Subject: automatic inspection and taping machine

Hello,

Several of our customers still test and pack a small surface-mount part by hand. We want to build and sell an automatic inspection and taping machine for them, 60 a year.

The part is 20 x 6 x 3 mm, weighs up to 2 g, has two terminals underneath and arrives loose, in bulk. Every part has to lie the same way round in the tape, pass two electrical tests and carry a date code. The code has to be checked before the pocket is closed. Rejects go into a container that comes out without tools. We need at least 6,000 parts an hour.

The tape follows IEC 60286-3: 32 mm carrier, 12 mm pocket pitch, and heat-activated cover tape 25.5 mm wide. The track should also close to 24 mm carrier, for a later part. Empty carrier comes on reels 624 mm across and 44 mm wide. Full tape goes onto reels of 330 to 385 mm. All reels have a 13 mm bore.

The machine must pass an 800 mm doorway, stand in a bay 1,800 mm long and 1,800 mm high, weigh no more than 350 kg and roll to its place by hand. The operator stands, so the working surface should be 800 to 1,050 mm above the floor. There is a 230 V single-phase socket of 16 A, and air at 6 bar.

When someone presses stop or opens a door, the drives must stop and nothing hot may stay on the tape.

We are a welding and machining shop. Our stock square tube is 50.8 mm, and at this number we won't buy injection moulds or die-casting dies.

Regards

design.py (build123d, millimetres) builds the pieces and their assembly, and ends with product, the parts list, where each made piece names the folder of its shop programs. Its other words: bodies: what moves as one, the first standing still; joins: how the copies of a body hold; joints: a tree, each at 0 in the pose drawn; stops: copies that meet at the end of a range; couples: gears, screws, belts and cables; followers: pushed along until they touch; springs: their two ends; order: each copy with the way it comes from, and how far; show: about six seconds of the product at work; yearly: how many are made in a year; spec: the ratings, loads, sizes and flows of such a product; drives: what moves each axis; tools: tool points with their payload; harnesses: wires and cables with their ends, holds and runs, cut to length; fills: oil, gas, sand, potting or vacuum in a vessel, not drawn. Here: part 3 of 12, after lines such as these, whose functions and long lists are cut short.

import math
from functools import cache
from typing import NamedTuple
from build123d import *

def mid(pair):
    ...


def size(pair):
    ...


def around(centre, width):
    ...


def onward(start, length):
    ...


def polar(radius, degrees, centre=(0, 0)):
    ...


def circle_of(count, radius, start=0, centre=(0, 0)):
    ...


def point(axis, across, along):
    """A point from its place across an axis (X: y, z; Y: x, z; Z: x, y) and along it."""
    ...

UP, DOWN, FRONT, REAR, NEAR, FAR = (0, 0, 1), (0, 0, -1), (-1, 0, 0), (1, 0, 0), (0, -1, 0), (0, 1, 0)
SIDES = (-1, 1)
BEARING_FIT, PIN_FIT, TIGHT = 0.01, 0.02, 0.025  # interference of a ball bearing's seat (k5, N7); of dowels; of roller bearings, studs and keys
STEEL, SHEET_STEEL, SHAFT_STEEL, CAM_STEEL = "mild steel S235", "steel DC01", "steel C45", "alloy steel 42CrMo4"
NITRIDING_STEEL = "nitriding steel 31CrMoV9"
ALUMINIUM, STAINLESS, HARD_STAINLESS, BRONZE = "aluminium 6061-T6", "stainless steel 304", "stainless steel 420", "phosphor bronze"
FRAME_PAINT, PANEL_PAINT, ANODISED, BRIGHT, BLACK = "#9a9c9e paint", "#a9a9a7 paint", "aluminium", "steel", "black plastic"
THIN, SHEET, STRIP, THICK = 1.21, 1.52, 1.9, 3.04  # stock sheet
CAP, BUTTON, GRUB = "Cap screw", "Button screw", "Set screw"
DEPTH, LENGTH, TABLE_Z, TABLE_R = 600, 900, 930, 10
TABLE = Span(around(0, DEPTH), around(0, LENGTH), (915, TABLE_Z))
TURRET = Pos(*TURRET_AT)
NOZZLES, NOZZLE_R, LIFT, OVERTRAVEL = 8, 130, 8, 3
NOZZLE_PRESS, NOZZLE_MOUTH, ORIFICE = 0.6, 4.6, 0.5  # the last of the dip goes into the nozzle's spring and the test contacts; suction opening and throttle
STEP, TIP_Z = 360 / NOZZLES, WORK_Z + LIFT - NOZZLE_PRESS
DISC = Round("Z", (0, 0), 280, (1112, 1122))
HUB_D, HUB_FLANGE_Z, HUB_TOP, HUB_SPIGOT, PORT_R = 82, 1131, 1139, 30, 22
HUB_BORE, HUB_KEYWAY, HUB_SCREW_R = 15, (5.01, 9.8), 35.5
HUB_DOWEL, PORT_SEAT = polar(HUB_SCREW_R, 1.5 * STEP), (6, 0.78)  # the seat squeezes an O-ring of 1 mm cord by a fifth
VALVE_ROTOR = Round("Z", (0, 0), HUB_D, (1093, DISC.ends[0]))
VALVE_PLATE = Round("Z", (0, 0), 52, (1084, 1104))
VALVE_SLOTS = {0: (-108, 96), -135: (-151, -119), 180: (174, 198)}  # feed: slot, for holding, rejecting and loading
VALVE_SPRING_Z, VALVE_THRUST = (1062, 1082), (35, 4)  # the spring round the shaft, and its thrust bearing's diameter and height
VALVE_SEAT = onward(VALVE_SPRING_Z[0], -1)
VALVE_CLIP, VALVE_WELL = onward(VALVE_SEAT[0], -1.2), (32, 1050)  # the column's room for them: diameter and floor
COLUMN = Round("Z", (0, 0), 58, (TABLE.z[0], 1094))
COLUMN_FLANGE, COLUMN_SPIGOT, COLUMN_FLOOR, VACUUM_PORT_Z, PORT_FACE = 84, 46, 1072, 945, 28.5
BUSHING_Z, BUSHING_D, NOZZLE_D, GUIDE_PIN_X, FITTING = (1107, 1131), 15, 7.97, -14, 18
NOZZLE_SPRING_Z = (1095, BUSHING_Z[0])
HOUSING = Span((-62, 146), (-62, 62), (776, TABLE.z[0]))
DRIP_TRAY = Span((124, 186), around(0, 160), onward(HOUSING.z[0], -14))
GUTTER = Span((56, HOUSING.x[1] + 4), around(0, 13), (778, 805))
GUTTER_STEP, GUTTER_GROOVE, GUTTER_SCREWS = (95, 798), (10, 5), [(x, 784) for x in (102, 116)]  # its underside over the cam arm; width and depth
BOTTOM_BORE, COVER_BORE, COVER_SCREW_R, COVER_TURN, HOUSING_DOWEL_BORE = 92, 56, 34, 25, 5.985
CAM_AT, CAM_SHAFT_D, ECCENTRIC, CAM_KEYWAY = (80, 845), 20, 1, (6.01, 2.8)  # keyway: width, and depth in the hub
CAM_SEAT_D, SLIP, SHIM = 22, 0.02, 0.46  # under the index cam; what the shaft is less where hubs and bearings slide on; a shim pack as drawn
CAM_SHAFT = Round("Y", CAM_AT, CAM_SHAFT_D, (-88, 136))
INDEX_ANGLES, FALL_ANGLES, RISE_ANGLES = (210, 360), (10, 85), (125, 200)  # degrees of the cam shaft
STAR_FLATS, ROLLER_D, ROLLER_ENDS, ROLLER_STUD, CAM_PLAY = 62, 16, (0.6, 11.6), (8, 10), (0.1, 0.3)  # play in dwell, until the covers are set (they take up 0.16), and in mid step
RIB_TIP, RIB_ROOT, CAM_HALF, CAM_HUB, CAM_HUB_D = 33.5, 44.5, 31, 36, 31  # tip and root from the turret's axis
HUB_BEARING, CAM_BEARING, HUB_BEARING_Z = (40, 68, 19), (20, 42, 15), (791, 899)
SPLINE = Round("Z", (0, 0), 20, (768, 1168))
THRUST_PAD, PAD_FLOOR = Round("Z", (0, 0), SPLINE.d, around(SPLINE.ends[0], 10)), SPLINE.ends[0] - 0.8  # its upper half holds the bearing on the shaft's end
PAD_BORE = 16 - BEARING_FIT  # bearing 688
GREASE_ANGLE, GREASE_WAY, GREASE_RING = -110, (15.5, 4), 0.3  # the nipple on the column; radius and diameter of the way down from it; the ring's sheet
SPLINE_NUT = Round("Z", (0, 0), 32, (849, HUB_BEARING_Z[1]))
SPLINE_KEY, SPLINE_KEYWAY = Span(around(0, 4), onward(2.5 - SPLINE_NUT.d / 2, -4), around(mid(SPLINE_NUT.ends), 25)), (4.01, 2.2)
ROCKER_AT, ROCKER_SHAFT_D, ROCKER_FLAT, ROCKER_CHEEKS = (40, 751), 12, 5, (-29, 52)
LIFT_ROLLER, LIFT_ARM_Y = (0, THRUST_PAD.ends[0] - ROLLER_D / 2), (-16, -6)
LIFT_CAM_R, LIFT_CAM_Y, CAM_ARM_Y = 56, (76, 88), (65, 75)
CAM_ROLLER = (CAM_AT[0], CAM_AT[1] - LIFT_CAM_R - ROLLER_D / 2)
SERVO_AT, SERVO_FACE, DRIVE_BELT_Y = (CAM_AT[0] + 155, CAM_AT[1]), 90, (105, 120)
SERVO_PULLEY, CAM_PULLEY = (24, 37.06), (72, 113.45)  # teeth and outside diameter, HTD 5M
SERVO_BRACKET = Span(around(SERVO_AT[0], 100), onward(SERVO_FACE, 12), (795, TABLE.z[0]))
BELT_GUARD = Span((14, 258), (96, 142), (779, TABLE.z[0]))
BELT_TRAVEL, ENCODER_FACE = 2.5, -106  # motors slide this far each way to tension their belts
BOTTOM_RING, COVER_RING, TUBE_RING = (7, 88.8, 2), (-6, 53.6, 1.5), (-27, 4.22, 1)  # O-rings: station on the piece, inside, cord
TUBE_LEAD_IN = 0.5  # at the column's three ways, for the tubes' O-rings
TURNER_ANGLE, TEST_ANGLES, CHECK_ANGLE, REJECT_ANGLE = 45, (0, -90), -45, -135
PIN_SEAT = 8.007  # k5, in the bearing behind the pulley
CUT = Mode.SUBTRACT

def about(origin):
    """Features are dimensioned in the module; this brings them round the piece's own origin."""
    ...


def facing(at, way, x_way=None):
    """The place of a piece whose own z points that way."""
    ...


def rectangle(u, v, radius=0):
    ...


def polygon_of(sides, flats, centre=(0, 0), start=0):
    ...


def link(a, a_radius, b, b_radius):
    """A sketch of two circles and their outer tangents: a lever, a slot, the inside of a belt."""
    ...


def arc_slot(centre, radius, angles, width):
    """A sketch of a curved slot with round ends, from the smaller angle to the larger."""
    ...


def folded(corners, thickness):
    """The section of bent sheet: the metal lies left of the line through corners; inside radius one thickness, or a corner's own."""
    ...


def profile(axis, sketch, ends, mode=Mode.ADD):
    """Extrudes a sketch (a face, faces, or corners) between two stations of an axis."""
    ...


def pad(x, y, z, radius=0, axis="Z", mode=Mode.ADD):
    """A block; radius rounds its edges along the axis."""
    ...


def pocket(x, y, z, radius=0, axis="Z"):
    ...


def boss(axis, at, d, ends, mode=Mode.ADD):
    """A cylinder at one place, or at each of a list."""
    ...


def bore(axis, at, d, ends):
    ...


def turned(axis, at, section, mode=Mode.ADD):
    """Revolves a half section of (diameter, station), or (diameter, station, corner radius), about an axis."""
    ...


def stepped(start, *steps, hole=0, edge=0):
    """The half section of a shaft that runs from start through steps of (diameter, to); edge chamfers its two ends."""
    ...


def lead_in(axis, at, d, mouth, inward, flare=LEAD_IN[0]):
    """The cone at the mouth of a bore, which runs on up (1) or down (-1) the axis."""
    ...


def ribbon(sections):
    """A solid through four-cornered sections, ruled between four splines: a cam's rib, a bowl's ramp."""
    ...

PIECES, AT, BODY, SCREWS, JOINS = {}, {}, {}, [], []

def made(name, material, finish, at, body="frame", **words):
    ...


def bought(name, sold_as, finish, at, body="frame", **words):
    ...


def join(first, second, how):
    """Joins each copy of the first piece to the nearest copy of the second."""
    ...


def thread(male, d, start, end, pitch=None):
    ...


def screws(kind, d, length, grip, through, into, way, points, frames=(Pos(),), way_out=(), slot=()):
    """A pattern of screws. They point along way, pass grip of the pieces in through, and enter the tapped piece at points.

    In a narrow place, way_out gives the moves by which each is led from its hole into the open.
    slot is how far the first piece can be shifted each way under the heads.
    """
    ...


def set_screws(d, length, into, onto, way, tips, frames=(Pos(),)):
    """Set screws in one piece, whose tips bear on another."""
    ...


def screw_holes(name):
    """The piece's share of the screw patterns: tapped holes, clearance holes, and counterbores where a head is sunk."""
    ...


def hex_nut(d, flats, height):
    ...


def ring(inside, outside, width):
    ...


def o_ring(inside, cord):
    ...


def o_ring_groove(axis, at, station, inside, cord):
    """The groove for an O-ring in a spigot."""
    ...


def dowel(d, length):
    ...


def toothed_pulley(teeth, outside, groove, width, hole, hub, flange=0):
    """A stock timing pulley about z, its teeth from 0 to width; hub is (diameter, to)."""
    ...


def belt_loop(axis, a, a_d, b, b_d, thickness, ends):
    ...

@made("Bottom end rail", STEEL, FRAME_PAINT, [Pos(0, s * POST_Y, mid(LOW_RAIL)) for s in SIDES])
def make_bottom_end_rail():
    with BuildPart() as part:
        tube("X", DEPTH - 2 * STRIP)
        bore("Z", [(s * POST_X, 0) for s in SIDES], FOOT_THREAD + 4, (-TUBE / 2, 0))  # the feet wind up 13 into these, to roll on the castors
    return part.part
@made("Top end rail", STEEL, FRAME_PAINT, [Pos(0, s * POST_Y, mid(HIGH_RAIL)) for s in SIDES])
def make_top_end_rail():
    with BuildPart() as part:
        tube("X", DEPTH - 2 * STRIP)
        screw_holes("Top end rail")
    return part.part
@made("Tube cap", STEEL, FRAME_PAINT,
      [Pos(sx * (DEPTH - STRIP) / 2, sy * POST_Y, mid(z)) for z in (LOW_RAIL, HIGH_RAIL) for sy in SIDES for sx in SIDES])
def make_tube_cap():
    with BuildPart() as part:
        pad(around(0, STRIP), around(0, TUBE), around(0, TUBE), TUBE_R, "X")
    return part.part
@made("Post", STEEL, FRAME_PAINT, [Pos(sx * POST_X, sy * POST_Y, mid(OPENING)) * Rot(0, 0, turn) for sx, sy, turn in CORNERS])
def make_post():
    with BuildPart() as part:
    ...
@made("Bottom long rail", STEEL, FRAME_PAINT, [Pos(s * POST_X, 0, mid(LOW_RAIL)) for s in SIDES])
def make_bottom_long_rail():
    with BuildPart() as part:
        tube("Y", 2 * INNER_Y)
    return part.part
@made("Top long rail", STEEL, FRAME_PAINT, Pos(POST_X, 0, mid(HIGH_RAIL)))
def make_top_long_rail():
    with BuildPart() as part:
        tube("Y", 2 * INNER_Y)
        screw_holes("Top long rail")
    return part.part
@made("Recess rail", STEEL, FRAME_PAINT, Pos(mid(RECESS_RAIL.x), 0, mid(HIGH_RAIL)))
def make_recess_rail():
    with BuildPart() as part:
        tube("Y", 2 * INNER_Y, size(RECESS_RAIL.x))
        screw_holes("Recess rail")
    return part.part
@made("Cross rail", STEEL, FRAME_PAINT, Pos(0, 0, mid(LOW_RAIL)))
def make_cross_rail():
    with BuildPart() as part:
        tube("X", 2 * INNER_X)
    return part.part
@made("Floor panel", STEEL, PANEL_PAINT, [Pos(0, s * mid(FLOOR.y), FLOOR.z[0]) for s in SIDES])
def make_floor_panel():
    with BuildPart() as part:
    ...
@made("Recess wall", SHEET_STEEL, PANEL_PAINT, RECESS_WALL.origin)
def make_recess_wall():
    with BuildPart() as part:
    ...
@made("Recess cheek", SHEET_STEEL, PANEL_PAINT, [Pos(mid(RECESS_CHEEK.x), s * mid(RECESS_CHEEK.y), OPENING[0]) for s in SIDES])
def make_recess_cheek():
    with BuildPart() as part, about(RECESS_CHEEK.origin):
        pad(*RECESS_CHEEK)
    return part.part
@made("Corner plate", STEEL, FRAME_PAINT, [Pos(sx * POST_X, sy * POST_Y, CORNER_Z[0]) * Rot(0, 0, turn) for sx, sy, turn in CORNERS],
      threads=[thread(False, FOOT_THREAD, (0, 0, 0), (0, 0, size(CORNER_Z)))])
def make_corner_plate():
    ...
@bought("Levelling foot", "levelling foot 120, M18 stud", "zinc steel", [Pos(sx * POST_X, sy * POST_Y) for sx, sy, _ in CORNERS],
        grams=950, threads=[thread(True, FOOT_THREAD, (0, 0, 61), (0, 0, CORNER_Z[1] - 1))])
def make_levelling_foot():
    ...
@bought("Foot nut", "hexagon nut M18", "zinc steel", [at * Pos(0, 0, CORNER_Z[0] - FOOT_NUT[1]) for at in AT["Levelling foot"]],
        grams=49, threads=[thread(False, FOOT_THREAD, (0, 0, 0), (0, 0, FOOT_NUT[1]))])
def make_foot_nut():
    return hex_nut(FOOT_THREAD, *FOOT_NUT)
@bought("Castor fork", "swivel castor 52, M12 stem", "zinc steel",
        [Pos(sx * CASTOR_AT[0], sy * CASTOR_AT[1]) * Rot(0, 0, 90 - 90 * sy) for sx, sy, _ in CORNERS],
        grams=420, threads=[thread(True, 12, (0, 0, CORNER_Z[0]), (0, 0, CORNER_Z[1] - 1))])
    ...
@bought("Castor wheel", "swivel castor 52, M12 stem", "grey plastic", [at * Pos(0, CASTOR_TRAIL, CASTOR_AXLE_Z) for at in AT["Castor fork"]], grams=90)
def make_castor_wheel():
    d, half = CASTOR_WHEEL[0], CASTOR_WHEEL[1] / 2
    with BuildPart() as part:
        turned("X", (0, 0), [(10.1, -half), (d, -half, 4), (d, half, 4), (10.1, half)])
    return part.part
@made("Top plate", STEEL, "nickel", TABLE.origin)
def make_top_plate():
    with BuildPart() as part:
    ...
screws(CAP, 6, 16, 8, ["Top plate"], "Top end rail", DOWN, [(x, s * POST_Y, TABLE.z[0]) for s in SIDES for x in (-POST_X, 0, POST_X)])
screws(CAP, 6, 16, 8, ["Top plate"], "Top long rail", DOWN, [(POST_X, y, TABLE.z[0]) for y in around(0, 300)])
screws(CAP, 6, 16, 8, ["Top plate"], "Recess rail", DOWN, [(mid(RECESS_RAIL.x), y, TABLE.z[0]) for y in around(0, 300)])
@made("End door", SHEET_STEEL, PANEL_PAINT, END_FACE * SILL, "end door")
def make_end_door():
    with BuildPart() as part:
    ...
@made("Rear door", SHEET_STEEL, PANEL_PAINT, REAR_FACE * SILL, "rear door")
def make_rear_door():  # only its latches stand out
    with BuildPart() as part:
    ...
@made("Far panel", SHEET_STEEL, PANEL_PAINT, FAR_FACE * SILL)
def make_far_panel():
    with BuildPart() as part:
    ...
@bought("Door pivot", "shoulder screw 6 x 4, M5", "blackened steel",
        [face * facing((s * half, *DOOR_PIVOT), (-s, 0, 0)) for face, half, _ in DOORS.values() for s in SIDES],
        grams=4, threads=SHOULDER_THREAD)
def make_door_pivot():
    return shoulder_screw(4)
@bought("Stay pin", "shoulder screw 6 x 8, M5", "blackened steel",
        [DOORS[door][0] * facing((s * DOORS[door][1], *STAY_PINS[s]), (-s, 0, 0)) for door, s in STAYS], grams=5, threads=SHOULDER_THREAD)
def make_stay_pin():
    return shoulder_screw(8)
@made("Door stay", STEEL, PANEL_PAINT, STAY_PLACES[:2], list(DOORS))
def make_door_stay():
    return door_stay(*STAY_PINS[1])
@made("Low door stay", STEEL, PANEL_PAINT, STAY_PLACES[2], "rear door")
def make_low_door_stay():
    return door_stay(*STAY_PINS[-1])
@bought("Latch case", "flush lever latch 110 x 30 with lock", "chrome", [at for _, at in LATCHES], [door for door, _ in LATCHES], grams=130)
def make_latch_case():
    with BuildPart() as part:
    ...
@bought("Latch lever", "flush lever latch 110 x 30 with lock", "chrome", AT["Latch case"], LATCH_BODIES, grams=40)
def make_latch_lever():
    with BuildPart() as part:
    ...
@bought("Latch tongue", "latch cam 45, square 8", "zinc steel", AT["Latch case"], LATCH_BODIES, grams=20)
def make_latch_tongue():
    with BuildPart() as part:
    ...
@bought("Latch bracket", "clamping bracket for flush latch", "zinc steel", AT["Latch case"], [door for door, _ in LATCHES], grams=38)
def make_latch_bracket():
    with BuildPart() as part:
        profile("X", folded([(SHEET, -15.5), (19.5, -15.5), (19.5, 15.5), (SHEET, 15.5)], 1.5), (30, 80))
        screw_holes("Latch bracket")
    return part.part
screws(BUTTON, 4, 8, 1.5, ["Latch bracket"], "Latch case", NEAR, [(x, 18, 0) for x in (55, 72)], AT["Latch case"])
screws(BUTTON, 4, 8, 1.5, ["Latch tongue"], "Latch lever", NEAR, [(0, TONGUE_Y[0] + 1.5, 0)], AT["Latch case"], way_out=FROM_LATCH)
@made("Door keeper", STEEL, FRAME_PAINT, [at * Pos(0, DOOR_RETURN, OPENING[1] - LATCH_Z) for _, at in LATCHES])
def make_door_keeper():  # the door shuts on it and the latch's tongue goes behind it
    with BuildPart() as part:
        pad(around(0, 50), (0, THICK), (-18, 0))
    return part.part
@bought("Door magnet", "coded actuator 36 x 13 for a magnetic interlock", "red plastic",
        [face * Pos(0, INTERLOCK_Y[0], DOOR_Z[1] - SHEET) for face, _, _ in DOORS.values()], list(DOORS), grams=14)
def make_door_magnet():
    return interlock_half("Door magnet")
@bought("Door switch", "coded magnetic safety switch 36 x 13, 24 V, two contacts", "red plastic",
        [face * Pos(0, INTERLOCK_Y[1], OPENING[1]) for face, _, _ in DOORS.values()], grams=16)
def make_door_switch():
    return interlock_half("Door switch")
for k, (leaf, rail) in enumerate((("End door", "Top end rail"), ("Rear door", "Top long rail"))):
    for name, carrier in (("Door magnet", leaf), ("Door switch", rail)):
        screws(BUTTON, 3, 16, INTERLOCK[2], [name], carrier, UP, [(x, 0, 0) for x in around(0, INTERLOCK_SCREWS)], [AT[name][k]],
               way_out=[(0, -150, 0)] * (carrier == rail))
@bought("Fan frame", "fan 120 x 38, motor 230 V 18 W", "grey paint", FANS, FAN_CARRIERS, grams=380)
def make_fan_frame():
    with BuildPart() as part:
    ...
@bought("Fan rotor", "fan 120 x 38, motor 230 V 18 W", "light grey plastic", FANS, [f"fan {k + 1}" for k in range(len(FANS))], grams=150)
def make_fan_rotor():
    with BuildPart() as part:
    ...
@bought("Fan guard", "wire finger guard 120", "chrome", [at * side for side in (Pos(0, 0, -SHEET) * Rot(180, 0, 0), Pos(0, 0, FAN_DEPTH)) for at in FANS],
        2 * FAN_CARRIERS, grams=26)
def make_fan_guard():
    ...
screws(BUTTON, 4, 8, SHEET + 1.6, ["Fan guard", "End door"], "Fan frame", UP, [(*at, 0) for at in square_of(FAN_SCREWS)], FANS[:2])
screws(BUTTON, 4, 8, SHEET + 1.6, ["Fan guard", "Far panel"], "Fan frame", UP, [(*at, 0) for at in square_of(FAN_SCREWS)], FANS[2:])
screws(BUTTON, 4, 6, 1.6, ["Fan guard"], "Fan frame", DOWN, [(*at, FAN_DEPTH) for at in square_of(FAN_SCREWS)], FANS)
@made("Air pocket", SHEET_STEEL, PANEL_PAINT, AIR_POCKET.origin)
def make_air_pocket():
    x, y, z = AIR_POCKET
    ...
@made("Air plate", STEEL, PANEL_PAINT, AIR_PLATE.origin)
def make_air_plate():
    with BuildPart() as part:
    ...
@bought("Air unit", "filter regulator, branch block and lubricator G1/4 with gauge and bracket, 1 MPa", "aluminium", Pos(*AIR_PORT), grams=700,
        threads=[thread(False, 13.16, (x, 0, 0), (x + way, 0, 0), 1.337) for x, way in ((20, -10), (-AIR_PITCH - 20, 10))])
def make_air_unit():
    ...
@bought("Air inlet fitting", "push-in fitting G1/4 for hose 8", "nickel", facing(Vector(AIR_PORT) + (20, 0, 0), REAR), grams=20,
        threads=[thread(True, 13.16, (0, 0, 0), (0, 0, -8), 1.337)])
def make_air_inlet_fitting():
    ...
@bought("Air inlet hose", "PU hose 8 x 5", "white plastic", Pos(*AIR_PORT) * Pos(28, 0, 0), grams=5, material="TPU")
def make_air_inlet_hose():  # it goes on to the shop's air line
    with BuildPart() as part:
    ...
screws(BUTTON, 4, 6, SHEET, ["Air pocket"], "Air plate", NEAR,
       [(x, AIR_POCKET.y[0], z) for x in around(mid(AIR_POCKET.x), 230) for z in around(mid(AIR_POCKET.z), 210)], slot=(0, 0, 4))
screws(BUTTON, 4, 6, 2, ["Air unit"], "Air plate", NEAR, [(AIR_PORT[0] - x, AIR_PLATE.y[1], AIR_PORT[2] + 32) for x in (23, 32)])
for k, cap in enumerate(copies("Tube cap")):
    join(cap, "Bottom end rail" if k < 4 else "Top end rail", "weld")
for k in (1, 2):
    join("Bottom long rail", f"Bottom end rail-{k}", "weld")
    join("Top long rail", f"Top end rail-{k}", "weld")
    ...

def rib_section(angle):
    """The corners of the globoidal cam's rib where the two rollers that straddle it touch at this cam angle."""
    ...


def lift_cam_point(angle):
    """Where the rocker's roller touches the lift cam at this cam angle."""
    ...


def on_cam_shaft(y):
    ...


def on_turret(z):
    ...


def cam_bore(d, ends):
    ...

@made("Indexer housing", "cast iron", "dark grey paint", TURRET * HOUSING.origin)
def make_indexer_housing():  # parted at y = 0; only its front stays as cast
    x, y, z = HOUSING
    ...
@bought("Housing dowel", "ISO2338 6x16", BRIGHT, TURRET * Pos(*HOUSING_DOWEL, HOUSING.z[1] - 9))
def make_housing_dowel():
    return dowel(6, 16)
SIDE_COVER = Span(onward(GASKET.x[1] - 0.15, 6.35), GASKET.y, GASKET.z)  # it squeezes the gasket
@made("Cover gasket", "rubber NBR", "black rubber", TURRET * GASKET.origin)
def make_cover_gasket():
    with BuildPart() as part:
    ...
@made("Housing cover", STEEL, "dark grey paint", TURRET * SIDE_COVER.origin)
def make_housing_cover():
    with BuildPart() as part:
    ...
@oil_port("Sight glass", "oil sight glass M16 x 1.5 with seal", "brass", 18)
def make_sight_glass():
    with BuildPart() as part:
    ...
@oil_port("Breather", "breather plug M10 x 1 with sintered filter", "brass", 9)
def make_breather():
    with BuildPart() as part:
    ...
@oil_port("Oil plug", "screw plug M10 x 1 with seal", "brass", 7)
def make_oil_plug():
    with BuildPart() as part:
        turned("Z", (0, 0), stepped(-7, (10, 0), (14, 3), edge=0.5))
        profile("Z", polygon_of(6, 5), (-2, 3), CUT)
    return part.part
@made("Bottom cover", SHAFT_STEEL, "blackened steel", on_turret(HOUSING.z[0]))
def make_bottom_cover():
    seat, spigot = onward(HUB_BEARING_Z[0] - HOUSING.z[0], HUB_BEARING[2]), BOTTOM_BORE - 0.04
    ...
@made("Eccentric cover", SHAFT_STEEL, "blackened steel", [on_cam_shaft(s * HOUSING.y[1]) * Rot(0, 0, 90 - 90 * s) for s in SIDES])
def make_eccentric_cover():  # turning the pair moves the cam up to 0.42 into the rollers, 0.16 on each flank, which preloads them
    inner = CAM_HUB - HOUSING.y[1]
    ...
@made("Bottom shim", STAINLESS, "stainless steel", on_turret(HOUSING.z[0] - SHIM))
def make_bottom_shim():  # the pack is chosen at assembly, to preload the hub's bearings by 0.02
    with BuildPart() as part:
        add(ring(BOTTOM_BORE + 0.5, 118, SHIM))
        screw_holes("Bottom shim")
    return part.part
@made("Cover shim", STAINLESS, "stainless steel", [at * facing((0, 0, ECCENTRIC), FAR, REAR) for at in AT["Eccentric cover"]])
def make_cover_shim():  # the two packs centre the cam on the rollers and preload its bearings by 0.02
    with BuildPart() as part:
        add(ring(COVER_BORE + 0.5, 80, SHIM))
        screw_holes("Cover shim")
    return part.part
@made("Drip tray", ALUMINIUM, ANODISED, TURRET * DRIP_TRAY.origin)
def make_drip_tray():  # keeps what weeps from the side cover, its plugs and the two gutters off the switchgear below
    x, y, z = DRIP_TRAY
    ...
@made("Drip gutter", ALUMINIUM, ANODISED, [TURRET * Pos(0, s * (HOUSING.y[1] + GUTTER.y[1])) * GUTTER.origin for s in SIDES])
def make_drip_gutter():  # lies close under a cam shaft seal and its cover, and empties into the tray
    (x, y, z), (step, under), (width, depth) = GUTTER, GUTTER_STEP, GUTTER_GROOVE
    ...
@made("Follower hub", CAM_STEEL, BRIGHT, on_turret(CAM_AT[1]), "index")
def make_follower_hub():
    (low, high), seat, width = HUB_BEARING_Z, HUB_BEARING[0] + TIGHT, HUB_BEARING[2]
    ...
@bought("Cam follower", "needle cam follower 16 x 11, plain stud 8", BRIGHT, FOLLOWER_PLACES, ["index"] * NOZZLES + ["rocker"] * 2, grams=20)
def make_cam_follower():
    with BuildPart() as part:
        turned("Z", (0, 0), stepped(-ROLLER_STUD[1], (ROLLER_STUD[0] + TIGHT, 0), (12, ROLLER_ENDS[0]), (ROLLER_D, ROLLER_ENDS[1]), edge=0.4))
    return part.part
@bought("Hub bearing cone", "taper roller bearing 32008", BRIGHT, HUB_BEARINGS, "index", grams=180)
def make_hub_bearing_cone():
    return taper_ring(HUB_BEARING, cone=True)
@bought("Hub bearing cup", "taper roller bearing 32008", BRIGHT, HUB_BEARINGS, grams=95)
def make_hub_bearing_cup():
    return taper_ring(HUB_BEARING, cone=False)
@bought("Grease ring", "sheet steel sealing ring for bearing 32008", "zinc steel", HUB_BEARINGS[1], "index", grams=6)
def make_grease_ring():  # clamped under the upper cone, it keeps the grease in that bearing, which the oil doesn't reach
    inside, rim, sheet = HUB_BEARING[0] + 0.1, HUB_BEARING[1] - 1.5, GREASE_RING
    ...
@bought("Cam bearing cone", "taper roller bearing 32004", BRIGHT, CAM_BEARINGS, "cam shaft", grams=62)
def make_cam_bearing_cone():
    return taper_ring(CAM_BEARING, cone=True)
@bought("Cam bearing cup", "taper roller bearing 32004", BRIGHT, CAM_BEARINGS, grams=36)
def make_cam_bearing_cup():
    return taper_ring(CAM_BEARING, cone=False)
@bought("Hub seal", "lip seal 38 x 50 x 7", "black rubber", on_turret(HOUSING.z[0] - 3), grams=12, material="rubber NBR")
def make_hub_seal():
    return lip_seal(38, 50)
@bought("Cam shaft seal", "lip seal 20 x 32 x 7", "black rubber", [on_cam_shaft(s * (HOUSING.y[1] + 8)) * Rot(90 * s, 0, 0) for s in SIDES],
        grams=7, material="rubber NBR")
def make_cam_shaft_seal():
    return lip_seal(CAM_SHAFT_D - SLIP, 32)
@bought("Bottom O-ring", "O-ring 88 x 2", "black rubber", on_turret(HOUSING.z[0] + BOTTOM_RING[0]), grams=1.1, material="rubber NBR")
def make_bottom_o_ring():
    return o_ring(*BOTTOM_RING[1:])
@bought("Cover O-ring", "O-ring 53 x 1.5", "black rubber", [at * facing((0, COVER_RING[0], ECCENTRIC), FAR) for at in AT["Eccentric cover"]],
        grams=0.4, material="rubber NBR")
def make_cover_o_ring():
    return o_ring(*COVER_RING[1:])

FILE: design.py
CAM_KEYS = {0: CAM_SEAT_D, LIFT_CAM_Y[1]: CAM_SHAFT_D, DRIVE_BELT_Y[1]: CAM_SHAFT_D}  # station: diameter


@made("Cam shaft", CAM_STEEL, BRIGHT, on_cam_shaft(0), "cam shaft")
def make_cam_shaft():  # only the two bearing seats are tight: the cones pass freely over the seals' tracks, and shut the cam in between them
    free, tight, seat, bearing = CAM_SHAFT_D - SLIP, CAM_SHAFT_D + BEARING_FIT, CAM_SEAT_D - SLIP, CAM_HUB + CAM_BEARING[2]
    with BuildPart() as part:
        turned("Y", (0, 0), stepped(CAM_SHAFT.ends[0], (10, -74), (free, -bearing), (tight, bearing), (free, CAM_SHAFT.ends[1]), edge=1))
        turned("Y", (0, 0), stepped(-CAM_HUB, (seat, CAM_HUB), edge=0.4))
        for y, d in CAM_KEYS.items():
            pocket(around(0, 6 - TIGHT), around(y, 20), (d / 2 - 3.5, d), 2.5)  # P9
    return part.part


@bought("Cam key", "parallel key DIN 6885 A 6 x 6 x 20", BRIGHT, [on_cam_shaft(y) * Pos(0, 0, d / 2 - 3.5) for y, d in CAM_KEYS.items()], "cam shaft", grams=5)
def make_cam_key():
    with BuildPart() as part:
        pad(around(0, 6), around(0, 20), (0, 6), 3)
    return part.part


@made("Index cam", NITRIDING_STEEL, BRIGHT, on_cam_shaft(0), "cam shaft")
def make_index_cam():
    rim = CAM_AT[0] - math.sqrt(RIB_ROOT ** 2 - CAM_HALF ** 2)
    throat = CAM_AT[0] - RIB_ROOT ** 2 / (CAM_AT[0] - rim)  # where the tangents of the hollow waist meet
    lead = round(mid(INDEX_ANGLES))  # the rib's two ends overlap about the middle of the step
    with BuildPart() as part:
        turned("Y", (0, 0), [(0, -CAM_HUB), (CAM_HUB_D, -CAM_HUB), (CAM_HUB_D, -CAM_HALF), (2 * rim, -CAM_HALF), (2 * throat, 0, RIB_ROOT),
                             (2 * rim, CAM_HALF), (CAM_HUB_D, CAM_HALF), (CAM_HUB_D, CAM_HUB), (0, CAM_HUB)])
        add(ribbon([rib_section(angle) for angle in range(lead - 369, lead + 10, 3)]))
        cam_bore(CAM_SEAT_D, (-CAM_HUB, CAM_HUB))
    return part.part


@made("Lift cam", NITRIDING_STEEL, BRIGHT, on_cam_shaft(LIFT_CAM_Y[0]), "cam shaft")
def make_lift_cam():
    width = size(LIFT_CAM_Y)
    with BuildPart() as part:
        with BuildSketch(Plane.XZ):
            with BuildLine():
                for start, end in (FALL_ANGLES, RISE_ANGLES):
                    Spline([lift_cam_point(angle) for angle in range(start, end + 1, 3)])
                for dwell in ((FALL_ANGLES[1], RISE_ANGLES[0]), (RISE_ANGLES[1], FALL_ANGLES[0] + 360)):
                    ThreePointArc([lift_cam_point(angle % 360) for angle in (dwell[0], mid(dwell), dwell[1])])
            make_face()
        extrude(amount=width, dir=FAR)
        boss("Y", (0, 0), 40, (width, 2 * width))
        cam_bore(CAM_SHAFT_D, (0, 2 * width))
        screw_holes("Lift cam")
    return part.part


def on_rocker(y):
    return TURRET * Pos(ROCKER_AT[0], y, ROCKER_AT[1])


@made("Rocker cheek", ALUMINIUM, ANODISED, [on_rocker(y) for y in ROCKER_CHEEKS])
def make_rocker_cheek():
    top = HOUSING.z[0] - ROCKER_AT[1]
    with BuildPart() as part:
        profile("Y", [(-15, -15, 14), (18, -15), (58, 8), (58, top), (22, top), (22, 15, 4), (-15, 15, 14)], around(0, 14))
        turned("Y", (0, 0), stepped(-7, (18, 2), (21 - BEARING_FIT, 7)), CUT)
        screw_holes("Rocker cheek")
    return part.part


ROCKER_BEARINGS = [on_rocker(y + 2) * Rot(-90, 0, 0) for y in ROCKER_CHEEKS]


@bought("Rocker bearing inner", "BEARING 6801", BRIGHT, ROCKER_BEARINGS, "rocker")
def make_rocker_bearing_inner():
    return ring(12, 14.9, 5)


@bought("Rocker bearing outer", "BEARING 6801", BRIGHT, ROCKER_BEARINGS)
def make_rocker_bearing_outer():
    return ring(15, 21, 5)


@made("Rocker shaft", SHAFT_STEEL, BRIGHT, on_rocker(0), "rocker")
def make_rocker_shaft():
    with BuildPart() as part:
        turned("Y", (0, 0), stepped(ROCKER_CHEEKS[0] - 2, (14.5, ROCKER_CHEEKS[0] + 2), (ROCKER_SHAFT_D + BEARING_FIT, CAM_ARM_Y[1]), edge=0.5))
        for arm in (LIFT_ARM_Y, CAM_ARM_Y):  # flats for the set screws, which time the two arms to each other
            pocket(around(0, ROCKER_SHAFT_D), around(mid(arm), 7), onward(-ROCKER_FLAT, -2))
    return part.part


def rocker_arm(roller, name):
    eye = (roller[0] - ROCKER_AT[0], roller[1] - ROCKER_AT[1])
    with BuildPart() as part:
        profile("Y", link((0, 0), 12, eye, 7), (0, 10))
        boss("Y", (0, 0), 14.5, (-6, 0))  # bears on the bearing's inner ring
        bore("Y", (0, 0), ROCKER_SHAFT_D + 0.02, (-6, 10))
        bore("Y", eye, ROLLER_STUD[0], (0, 10))
        screw_holes(name)
    return part.part


@made("Lift arm", SHAFT_STEEL, "blackened steel", on_rocker(LIFT_ARM_Y[0]), "rocker")
def make_lift_arm():
    return rocker_arm(LIFT_ROLLER, "Lift arm")


@made("Cam arm", SHAFT_STEEL, "blackened steel", on_rocker(CAM_ARM_Y[0]), "rocker")
def make_cam_arm():
    return rocker_arm(CAM_ROLLER, "Cam arm")


@bought("Spline nut", "ball spline 20, ends machined", BRIGHT, TURRET * SPLINE_NUT.origin, "index", grams=170)
def make_spline_nut():
    with BuildPart() as part, about(SPLINE_NUT.origin):
        boss(*SPLINE_NUT)
        bore("Z", (0, 0), SPLINE.d + 0.06, SPLINE_NUT.ends)
        boss("Z", circle_of(2, SPLINE.d / 2), 3.94, SPLINE_NUT.ends)  # the two rows of balls
        pocket(*SPLINE_KEY, 2, "Y")
    return part.part


@bought("Spline key", "parallel key DIN 6885 A 4 x 4 x 25", BRIGHT, TURRET * SPLINE_KEY.origin, "index", grams=3)
def make_spline_key():  # carries the indexing torque, and times the nozzles to the rollers
    with BuildPart() as part, about(SPLINE_KEY.origin):
        pad(*SPLINE_KEY, 2, "Y")
        chamfer(part.faces().sort_by(Axis.Y)[0].edges(), 0.25)
    return part.part


@bought("Spline shaft", "ball spline 20, ends machined", BRIGHT, TURRET * SPLINE.origin, "lift", grams=920,
        threads=[thread(True, 12, (0, 0, HUB_TOP - 1 - SPLINE.ends[0]), (0, 0, size(SPLINE.ends)))])
def make_spline_shaft():
    with BuildPart() as part, about(SPLINE.origin):
        turned("Z", (0, 0), stepped(SPLINE.ends[0], (PIN_SEAT, THRUST_PAD.ends[1]), (10, THRUST_PAD.ends[1] + 1), (SPLINE.d, DISC.ends[0]), (HUB_BORE, HUB_TOP - 1),
                                    (12, SPLINE.ends[1]), edge=0.6))
        bore("Z", circle_of(2, SPLINE.d / 2), 4, (SPLINE.ends[0], SPLINE_NUT.ends[1] + 20))
        turned("Z", (0, 0), rectangle((SPLINE.d - 1, SPLINE.d + 1), onward(VALVE_CLIP[0], 1.3)), CUT)  # DIN 471
        pocket((4.5, 8), around(0, 5), around(DISC.ends[1] + 3, 18), 2.5, "X")
    return part.part


@made("Thrust pad", NITRIDING_STEEL, BRIGHT, TURRET * THRUST_PAD.origin, "thrust pad")
def make_thrust_pad():  # it stands still on the lift roller, and the turret turns in its sealed bearing
    low, high = THRUST_PAD.ends
    with BuildPart() as part, about(THRUST_PAD.origin):
        turned("Z", (0, 0), stepped(low, (11, low + 2.5), (THRUST_PAD.d, high), edge=0.4))
        turned("Z", (0, 0), stepped(PAD_FLOOR, (14, SPLINE.ends[0]), (PAD_BORE, high)), CUT)
        lead_in("Z", (0, 0), PAD_BORE, high, -1, 0.2)
    return part.part


@bought("Pad bearing inner", "BEARING 688", BRIGHT, on_turret(SPLINE.ends[0]), "lift")
def make_pad_bearing_inner():
    return ring(8, 10.6, 5)


@bought("Pad bearing outer", "BEARING 688", BRIGHT, AT["Pad bearing inner"], "thrust pad")
def make_pad_bearing_outer():
    return ring(10.7, 16, 5)


@made("Servo bracket", ALUMINIUM, ANODISED, TURRET * SERVO_BRACKET.origin)
def make_servo_bracket():
    with BuildPart() as part:
        with about(SERVO_BRACKET.origin):
            pad(*SERVO_BRACKET)
            near, far = [(x, SERVO_AT[1]) for x in around(SERVO_AT[0], 2 * BELT_TRAVEL)]
            profile("Y", link(near, 35.05, far, 35.05), SERVO_BRACKET.y, CUT)  # guides the motor's 70 pilot
        screw_holes("Servo bracket")
    return part.part


SERVO = TURRET * facing(point("Y", SERVO_AT, SERVO_FACE), FAR, REAR)


@bought("Servo case", "AC servo motor 750 W 230 V, 80 frame, 2.4 N m", "black paint", SERVO, grams=2680)
def make_servo_case():
    with BuildPart() as part:
        pad(around(0, 80), around(0, 80), (-108, 0), 8)
        turned("Z", (0, 0), stepped(-138, (72, -108), (70, 3), edge=1))  # encoder cap and pilot
        for z in (-124, -92):
            pad((30, 52), around(0, 22), around(z, 20), 2, "X")  # sockets
        bore("Z", (0, 0), 19.1, (-60, 3))
        screw_holes("Servo case")
    return part.part


@bought("Servo shaft", "AC servo motor 750 W 230 V, 80 frame, 2.4 N m", BRIGHT, SERVO, "servo", grams=220)
def make_servo_shaft():
    with BuildPart() as part:
        turned("Z", (0, 0), stepped(-60, (19, 42), edge=0.5))
        pocket((8.5, 10), around(0, 12), (12, 42))
    return part.part


@bought("Servo pulley", "timing pulley HTD 5M, 24 teeth, bore 19", ANODISED, SERVO * Pos(0, 0, DRIVE_BELT_Y[0] - 1 - SERVO_FACE), "servo", grams=55)
def make_servo_pulley():
    with BuildPart() as part:
        add(toothed_pulley(*SERVO_PULLEY, 3.1, 17, 19, (32, 28), 43))
        screw_holes("Servo pulley")
    return part.part


@bought("Cam pulley", "timing pulley HTD 5M, 72 teeth, bore 20", ANODISED, on_cam_shaft(DRIVE_BELT_Y[0] - 1) * Rot(-90, 0, 0), "cam shaft", grams=470)
def make_cam_pulley():
    with BuildPart() as part:
        add(toothed_pulley(*CAM_PULLEY, 3.1, 17, CAM_SHAFT_D, (44, 31)))
        pocket(around(0, CAM_KEYWAY[0]), (-CAM_SHAFT_D / 2 - CAM_KEYWAY[1], 0), (0, 31))
        screw_holes("Cam pulley")
    return part.part


@bought("Drive belt", "timing belt HTD 560-5M-15", "black rubber", on_cam_shaft(DRIVE_BELT_Y[0]), grams=33, material="rubber CR")
def make_drive_belt():
    with BuildPart() as part:
        belt_loop("Y", (0, 0), CAM_PULLEY[1], (SERVO_AT[0] - CAM_AT[0], 0), SERVO_PULLEY[1], 1.7, (0, size(DRIVE_BELT_Y)))
    return part.part


@made("Belt guard", SHEET_STEEL, "yellow paint", TURRET * BELT_GUARD.origin)
def make_belt_guard():  # keeps hands and cables off the pulleys
    x, y, z = BELT_GUARD
    with BuildPart() as part:
        with about(BELT_GUARD.origin):
            profile("X", folded([(y[1] + 19, z[1]), (y[1], z[1]), (y[1], z[0]), (y[0], z[0])], SHEET), x)
        screw_holes("Belt guard")
    return part.part

@made("Encoder bracket", STEEL, "zinc steel", on_cam_shaft(ENCODER_FACE))
def make_encoder_bracket():
    top = TABLE.z[0] - CAM_AT[1]
    with BuildPart() as part:
        profile("X", folded([(THICK, -24), (THICK, top), (-28, top)], THICK), around(0, 70))
        bore("Y", (0, 0), 20.2, (0, THICK))
        screw_holes("Encoder bracket")
    return part.part


ENCODER = on_cam_shaft(ENCODER_FACE) * Rot(-90, 0, 0)


@bought("Encoder case", "rotary encoder 38, 360 pulses, 24 V", "black paint", ENCODER, grams=90)
def make_encoder_case():
    with BuildPart() as part:
        turned("Z", (0, 0), stepped(-35, (38, 0), (20, 3), edge=0.5))
        bore("Z", (0, 0), 6.06, (-20, 3))
        screw_holes("Encoder case")
    return part.part


@bought("Encoder shaft", "rotary encoder 38, 360 pulses, 24 V", BRIGHT, ENCODER * Pos(0, 0, -20), "cam shaft", grams=10)
def make_encoder_shaft():
    return dowel(6, 36)


@bought("Encoder coupling", "beam coupling 20 x 22, bores 6 and 10", ANODISED, on_cam_shaft(CAM_SHAFT.ends[0]), "cam shaft", grams=14)
def make_encoder_coupling():
    with BuildPart() as part:
        turned("Y", (0, 0), [(6, -11), (20, -11), (20, 11), (10, 11), (10, 0), (6, 0)])
        screw_holes("Encoder coupling")
    return part.part


# ======================================================================================================================
# Turret: column, rotary vacuum valve, disc and nozzles
# ======================================================================================================================

@made("Column", SHAFT_STEEL, "nickel", TURRET * COLUMN.origin)
def make_column():
    foot, top = COLUMN.ends
    with BuildPart() as part:
        with about(COLUMN.origin):
            turned("Z", (0, 0), stepped(foot - 8, (COLUMN_SPIGOT - 0.03, foot), (COLUMN_FLANGE, TABLE_Z), (COLUMN.d, top), edge=0.5))
            turned("Z", (0, 0), stepped(foot - 8, (22, VALVE_WELL[1] - 25), (26, VALVE_WELL[1]), (VALVE_WELL[0], COLUMN_FLOOR), (VALVE_PLATE.d, top)), CUT)
            for angle in VALVE_SLOTS:  # vacuum ways with their M5 ports
                with Locations(Rot(0, 0, angle)):
                    bore("Z", (PORT_R, 0), 6, (VACUUM_PORT_Z - 4, COLUMN_FLOOR))
                    lead_in("Z", (PORT_R, 0), 6, COLUMN_FLOOR, -1, TUBE_LEAD_IN)
                    turned("X", (0, VACUUM_PORT_Z), stepped(PORT_R, (5, PORT_FACE), (10, COLUMN.d)), CUT)
            with Locations(Rot(0, 0, GREASE_ANGLE)):  # grease way with its M6 port
                bore("Z", (GREASE_WAY[0], 0), GREASE_WAY[1], (foot - 8, VACUUM_PORT_Z + 4))
                turned("X", (0, VACUUM_PORT_Z), stepped(GREASE_WAY[0], (3, PORT_FACE - 7.5), (6, PORT_FACE), (10, COLUMN.d)), CUT)
        screw_holes("Column")
    return part.part


@bought("Grease nipple", "grease nipple DIN 71412 A M6", "zinc steel", TURRET * Rot(0, 0, GREASE_ANGLE) * facing((PORT_FACE, 0, VACUUM_PORT_Z), REAR), grams=3,
        threads=[thread(True, 6, (0, 0, 0), (0, 0, -5.5))])
def make_grease_nipple():  # fills the room over the upper hub bearing and the spline nut, through which the shaft's ball tracks dip
    with BuildPart() as part:
        turned("Z", (0, 0), [(2, -5.5), (6, -5.5), (6, 3), (4.5, 4), (4.5, 5.5), (6.5, 7, 1), (4, 10), (2, 10)])
        add(hex_nut(2, 7, 3))
        boss("Z", (0, 0), 2, (8, 9.8))  # check ball
    return part.part


@bought("Guide bush", "oiled bronze bush 20 x 26 x 25", "bronze", on_turret(VALVE_WELL[1] - 25), grams=40)
def make_guide_bush():
    return ring(SPLINE.d + 0.04, 26, 25)


@made("Valve plate", "acetal (POM)", "white plastic", TURRET * VALVE_PLATE.origin, "valve")
def make_valve_plate():
    low, high = VALVE_PLATE.ends
    with BuildPart() as part, about(VALVE_PLATE.origin):
        turned("Z", (0, 0), stepped(low, (VALVE_PLATE.d - 0.3, high), hole=22, edge=0.3))  # room to grow by 50 K
        bore("Z", (0, 0), VALVE_THRUST[0] + 0.4, (low, VALVE_SPRING_Z[1] + VALVE_THRUST[1]))
        for angle, slot in VALVE_SLOTS.items():
            profile("Z", arc_slot((0, 0), PORT_R, slot, 3.2), (high - 3, high), CUT)
            turned("Z", polar(PORT_R, angle), stepped(low, (5, low + 8), (3, high - 2)), CUT)
    return part.part


@made("Valve tube", "brass C360", "brass", [TURRET * Pos(*polar(PORT_R, angle), VALVE_PLATE.ends[0]) for angle in VALVE_SLOTS], "valve")
def make_valve_tube():  # slides in the column: it feeds the plate and keeps it from turning
    with BuildPart() as part:
        turned("Z", (0, 0), stepped(-32, (5.85, 0), (5.04, 7.5), hole=3, edge=0.3))
        o_ring_groove("Z", (0, 0), *TUBE_RING)  # a sliding seal: greased, and squeezed by a tenth
    return part.part


@bought("Tube O-ring", "O-ring 4 x 1", "black rubber", [at * Pos(0, 0, TUBE_RING[0]) for at in AT["Valve tube"]], "valve", grams=0.02, material="rubber NBR")
def make_tube_o_ring():
    return o_ring(*TUBE_RING[1:])


@bought("Valve clip", "retaining ring DIN 471 20 x 1.2", "blackened steel", on_turret(VALVE_CLIP[0]), "lift", grams=1.3, material="spring steel", flexible=True)
def make_valve_clip():
    thickness = (0, size(VALVE_CLIP))
    with BuildPart() as part:
        boss("Z", (-0.6, 0), 23, thickness)
        pad((8, 13.4), around(0, 9), thickness, 1.8)
        bore("Z", (0, 0), SPLINE.d - 1, thickness)
        pocket((0, 14), around(0, 1), thickness)
        bore("Z", [(11.4, y) for y in around(0, 5)], 2, thickness)
    return part.part


@bought("Valve washer", "shim washer DIN 988 20 x 28 x 1", BRIGHT, on_turret(VALVE_SEAT[0]), "lift", grams=2.4)
def make_valve_washer():
    return ring(SPLINE.d + 0.1, 28, size(VALVE_SEAT))


@made("Valve spring", "spring steel", BRIGHT, on_turret(VALVE_SPRING_Z[0]), "lift")
def make_valve_spring():  # seated on the shaft, it holds the plate to the rotor with 32 N all through the lift, and takes no weight off the rocker
    return ring(21, 24.6, size(VALVE_SPRING_Z))


@bought("Valve bearing", "needle thrust bearing 20 x 35 x 4 with washers", BRIGHT, on_turret(VALVE_SPRING_Z[1]), "valve", grams=15)
def make_valve_bearing():
    return ring(SPLINE.d + 0.1, *VALVE_THRUST)


@made("Valve rotor", HARD_STAINLESS, "stainless steel", TURRET * VALVE_ROTOR.origin, "lift")
def make_valve_rotor():
    low, high = VALVE_ROTOR.ends
    with BuildPart() as part:
        with about(VALVE_ROTOR.origin):
            turned("Z", (0, 0), stepped(low, (HUB_D, high), hole=SPLINE.d + 0.5, edge=0.5))
            bore("Z", (0, 0), COLUMN.d + 1, (low, VALVE_PLATE.ends[1]))  # the skirt passes over the column; its floor is ground
            bore("Z", circle_of(NOZZLES, PORT_R), 3, VALVE_ROTOR.ends)
        screw_holes("Valve rotor")
    return part.part


@made("Turret disc", ALUMINIUM, ANODISED, TURRET * DISC.origin, "lift")
def make_turret_disc():
    with BuildPart() as part:
        with about(DISC.origin):
            boss(*DISC)
            bore("Z", (0, 0), HUB_SPIGOT, DISC.ends)
            bore("Z", circle_of(NOZZLES, PORT_R), 3, DISC.ends)
            for face, way in zip(DISC.ends, (1, -1)):
                bore("Z", circle_of(NOZZLES, PORT_R), PORT_SEAT[0], onward(face, way * PORT_SEAT[1]))
            bore("Z", HUB_DOWEL, 4.02, DISC.ends)
            bore("Z", circle_of(NOZZLES, NOZZLE_R), BUSHING_D, DISC.ends)
            bore("Z", circle_of(NOZZLES, NOZZLE_R + GUIDE_PIN_X), 3.1, DISC.ends)
        screw_holes("Turret disc")
    return part.part


@made("Turret hub", ALUMINIUM, ANODISED, TURRET * DISC.origin, "lift")
def make_turret_hub():
    low, high = DISC.ends
    with BuildPart() as part:
        with about(DISC.origin):
            turned("Z", (0, 0), stepped(low, (HUB_SPIGOT - 0.03, high), (HUB_D, HUB_FLANGE_Z), (55, HUB_TOP), hole=HUB_BORE, edge=0.5))
            pocket((0, HUB_KEYWAY[1]), around(0, HUB_KEYWAY[0]), (low, HUB_TOP))  # DIN 6885
            bore("Z", HUB_DOWEL, 4 - PIN_FIT, (high, HUB_FLANGE_Z))
            for at in circle_of(NOZZLES, PORT_R):
                turned("Z", at, stepped(high, (3, HUB_TOP - 7), (5, HUB_TOP)), CUT)
        screw_holes("Turret hub")
    return part.part


@bought("Port O-ring", "O-ring 4.1 x 1", "black rubber",
        [TURRET * Pos(*at, z) for z in around(mid(DISC.ends), size(DISC.ends) - PORT_SEAT[1]) for at in circle_of(NOZZLES, PORT_R)], "lift",
        grams=0.02, material="rubber NBR")
def make_port_o_ring():  # a little larger than its seat, so that it stays in while the turret is put on
    return o_ring(4.1, 1)


@bought("Hub dowel", "ISO2338 4x16", BRIGHT, TURRET * Pos(*HUB_DOWEL, HUB_FLANGE_Z - 16), "lift")
def make_hub_dowel():
    return dowel(4, 16)


@bought("Hub key", "parallel key DIN 6885 A 5 x 5 x 18", BRIGHT, on_turret(DISC.ends[1] + 3) * Pos(4.5, 0, 0), "lift", grams=3)
def make_hub_key():
    with BuildPart() as part:
        pad((0, 5), around(0, 5), around(0, 18), 2.5, "X")
    return part.part


@bought("Hub washer", "ISO7089 M12", "zinc steel", on_turret(HUB_TOP), "lift")
def make_hub_washer():
    return ring(13, 24, 2.5)


@bought("Hub nut", "ISO4032 M12", "zinc steel", [on_turret(HUB_TOP + 2.5 + 10.8 * k) for k in (0, 1)], "lift")
def make_hub_nut():
    return hex_nut(12, 18, 10.8)


def station(angle):
    """A frame on the nozzle circle, its x pointing outward."""
    return TURRET * Rot(0, 0, angle) * Pos(NOZZLE_R, 0)


HEADS = [station(STEP * k) for k in range(NOZZLES)]
HEAD_BODIES = [f"nozzle {k + 1}" for k in range(NOZZLES)]


def on_heads(z, x=0):
    return [head * Pos(x, 0, z) for head in HEADS]


@bought("Nozzle bushing", "linear ball bushing 8 with oval flange", BRIGHT, on_heads(BUSHING_Z[0]), "lift", grams=30)
def make_nozzle_bushing():
    with BuildPart() as part:
        turned("Z", (0, 0), stepped(0, (32, 5), (BUSHING_D - 0.02, size(BUSHING_Z)), hole=8))
        pad(around(0, 20), around(0, 32), (0, size(BUSHING_Z)), mode=Mode.INTERSECT)
        screw_holes("Nozzle bushing")
    return part.part


@made("Nozzle", "stainless steel 440C", "stainless steel", on_heads(TIP_Z), HEAD_BODIES)
def make_nozzle():
    tip, (seat, bushing) = TIP_Z, NOZZLE_SPRING_Z
    with BuildPart() as part, about(Pos(0, 0, tip)):
        turned("Z", (0, 0), stepped(tip, (NOZZLE_MOUTH + 1.2, seat - 2), (12, seat), (9.4, bushing - OVERTRAVEL), (NOZZLE_D, HUB_TOP), edge=0.2))
        fillet(part.edges().filter_by(GeomType.CIRCLE).sort_by_distance((0, 0, seat - 2 - tip))[0], 0.6)
        turned("Z", (0, 0), stepped(tip, (NOZZLE_MOUTH, tip + 1), (2, seat + 0.3))[:-1] + stepped(seat + 1, (4.2, HUB_TOP - 6), (5, HUB_TOP))[1:], CUT)
    return part.part


@made("Nozzle spring", "spring steel", "blackened steel", on_heads(NOZZLE_SPRING_Z[0]), "lift")
def make_nozzle_spring():
    return ring(9.8, 11.2, size(NOZZLE_SPRING_Z))


@made("Nozzle clamp", ALUMINIUM, "black anodised aluminium", on_heads(BUSHING_Z[1]), HEAD_BODIES)
def make_nozzle_clamp():
    with BuildPart() as part:
        pad((-18, 10), around(0, 16), (0, 7), 3)
        bore("Z", (0, 0), 8, (0, 7))
        bore("Z", (GUIDE_PIN_X, 0), 3 - PIN_FIT, (0, 7))
        screw_holes("Nozzle clamp")
    return part.part


@bought("Nozzle guide pin", "ISO2338 3x40", BRIGHT, on_heads(BUSHING_Z[1] + 7 - 40, GUIDE_PIN_X), HEAD_BODIES)
def make_nozzle_guide_pin():
    return dowel(3, 40)


def push_in_fitting(throat):
    with BuildPart() as part:
        turned("Z", (0, 0), stepped(-4, (5, 0), (7.6, 9), (6.6, FITTING - 2), (7.6, FITTING)))
        profile("Z", polygon_of(6, 8), (0, 5))
        bore("Z", (0, 0), 2.5, (-2, FITTING))
        bore("Z", (0, 0), throat, (-4, -2))
    return part.part


FITTING_THREAD = [thread(True, 5, (0, 0, 0), (0, 0, -4))]


@bought("Hose fitting", "push-in fitting M5 for hose 4", "nickel", on_heads(HUB_TOP, PORT_R - NOZZLE_R), "lift", grams=4, threads=FITTING_THREAD)
def make_hose_fitting():
    return push_in_fitting(2.5)


@bought("Orifice fitting", "push-in fitting M5 for hose 4, with fixed orifice 0.5", "nickel", on_heads(HUB_TOP), HEAD_BODIES, grams=4, threads=FITTING_THREAD)
def make_orifice_fitting():  # an empty nozzle draws 1.9 l/min, so that with six of them open the others keep -40 kPa and hold with 0.66 N
    return push_in_fitting(ORIFICE)


screws(CAP, 8, 16, 6, ["Top plate"], "Indexer housing", DOWN, [(x, y, TABLE.z[0]) for x in (-46, 130) for y in around(0, 96)], [TURRET])
screws(CAP, 5, 16, 8, ["Column"], "Indexer housing", DOWN, [(*at, TABLE.z[0]) for at in circle_of(4, 35.5, 22.5)], [TURRET])
screws(CAP, 4, 12, 3.5, ["Bottom cover", "Bottom shim"], "Indexer housing", UP, [(*at, HOUSING.z[0]) for at in circle_of(6, 53, 30)], [TURRET])
screws(CAP, 4, 16, SIDE_COVER.x[1] - HOUSING.x[1], ["Housing cover", "Cover gasket"], "Indexer housing", FRONT,
       [(HOUSING.x[1], y, CAM_AT[1] + z) for y in (-56, 0, 56) for z in (-62, 0, 62) if y or z], [TURRET])
screws(CAP, 4, 16, 8, ["Eccentric cover", "Cover shim"], "Indexer housing", NEAR,
       [(x, 0, z) for x, z in circle_of(4, COVER_SCREW_R, 45, (0, ECCENTRIC))], AT["Eccentric cover"])
screws(CAP, 4, 16, 9, ["Drip tray"], "Indexer housing", UP, [(DRIP_TRAY.x[0] + 7, y, HOUSING.z[0]) for y in around(0, 60)], [TURRET])
for side, face in zip(SIDES, HOUSING.y):
    screws(CAP, 4, 20, size(GUTTER.y), ["Drip gutter"], "Indexer housing", (0, -side, 0), [point("Y", at, face) for at in GUTTER_SCREWS], [TURRET])
screws(CAP, 5, 16, 8, ["Rocker cheek"], "Indexer housing", UP, [(x, 0, HOUSING.z[0] - ROCKER_AT[1]) for x in (30, 48)], AT["Rocker cheek"])
screws(CAP, 6, 20, 8, ["Top plate"], "Servo bracket", DOWN, [(x, mid(SERVO_BRACKET.y), TABLE.z[0]) for x in around(SERVO_AT[0], 76)], [TURRET])
screws(CAP, 5, 16, 6, ["Servo bracket"], "Servo case", DOWN, [(*at, 0) for at in circle_of(4, 45, 45)], [SERVO], slot=(BELT_TRAVEL, 0, 0))
screws(BUTTON, 4, 8, SHEET, ["Belt guard"], "Top plate", UP, [(x, BELT_GUARD.y[1] + 11, TABLE.z[0]) for x in around(mid(BELT_GUARD.x), 150)], [TURRET])
screws(CAP, 5, 12, THICK, ["Encoder bracket"], "Top plate", UP, [(x, -18, TABLE.z[0] - CAM_AT[1]) for x in around(0, 54)], AT["Encoder bracket"])

screws(BUTTON, 3, 8, THICK, ["Encoder bracket"], "Encoder case", DOWN, [(*at, 0) for at in circle_of(3, 15, 90)], [ENCODER])
screws(CAP, 4, 25, 14, ["Turret hub", "Turret disc"], "Valve rotor", DOWN, [(*at, DISC.ends[0]) for at in circle_of(4, HUB_SCREW_R, STEP / 2)], [TURRET])
screws(CAP, 3, 8, 2, ["Nozzle bushing"], "Turret disc", UP, [(0, y, DISC.ends[0]) for y in around(0, 24)], HEADS)
set_screws(3, 5, "Nozzle clamp", "Nozzle", FRONT, [(NOZZLE_D / 2, 0, 3.5)], AT["Nozzle clamp"])
set_screws(5, 8, "Follower hub", "Spline nut", NEAR, [(0, SPLINE_NUT.d / 2, 870)], [TURRET])
set_screws(5, 8, "Lift cam", "Cam shaft", FRONT, [(CAM_SHAFT_D / 2, 18, 0)], AT["Lift cam"])
set_screws(5, 8, "Cam pulley", "Cam shaft", NEAR, [(0, CAM_SHAFT_D / 2, 25)], AT["Cam pulley"])
set_screws(5, 6, "Servo pulley", "Servo shaft", FRONT, [(8.5, 0, 23)], AT["Servo pulley"])
set_screws(3, 5, "Encoder coupling", "Cam shaft", UP, [(0, 6, -5)], AT["Encoder coupling"])
set_screws(3, 5, "Encoder coupling", "Encoder shaft", UP, [(0, -7, -3)], AT["Encoder coupling"])
for arm in ("Lift arm", "Cam arm"):
    set_screws(5, 6, arm, "Rocker shaft", UP, [(0, 5, -ROCKER_FLAT)], AT[arm])
for k, carrier in enumerate(["Follower hub"] * NOZZLES + ["Lift arm", "Cam arm"]):
    join(f"Cam follower-{k + 1}", carrier, "press")
for pair in [("Hub bearing cone", "Follower hub"), ("Hub bearing cup-1", "Bottom cover"), ("Hub bearing cup-2", "Indexer housing"),
             ("Cam bearing cone", "Cam shaft"), ("Cam bearing cup", "Eccentric cover"), ("Hub seal", "Bottom cover"),
             ("Cam shaft seal", "Eccentric cover"), ("Cam key", "Cam shaft"), ("Hub key", "Spline shaft"), ("Spline key", "Spline nut"), ("Guide bush", "Column"),
             ("Rocker bearing inner", "Rocker shaft"), ("Rocker bearing outer", "Rocker cheek"), ("Valve tube", "Valve plate"),
             ("Pad bearing inner", "Spline shaft"), ("Pad bearing outer", "Thrust pad"),
             ("Nozzle guide pin", "Nozzle clamp"), ("Hub dowel", "Turret hub"), ("Housing dowel", "Indexer housing"), ("Port O-ring", "Turret disc")]:
    join(*pair, "press")


# ======================================================================================================================
# Stations round the turret
# ======================================================================================================================

TESTERS, TURNER = [station(angle) for angle in TEST_ANGLES], station(TURNER_ANGLE)
CONTACT_SIDES = [tester * Rot(0, 0, turn) for tester in TESTERS for turn in (0, 180)]
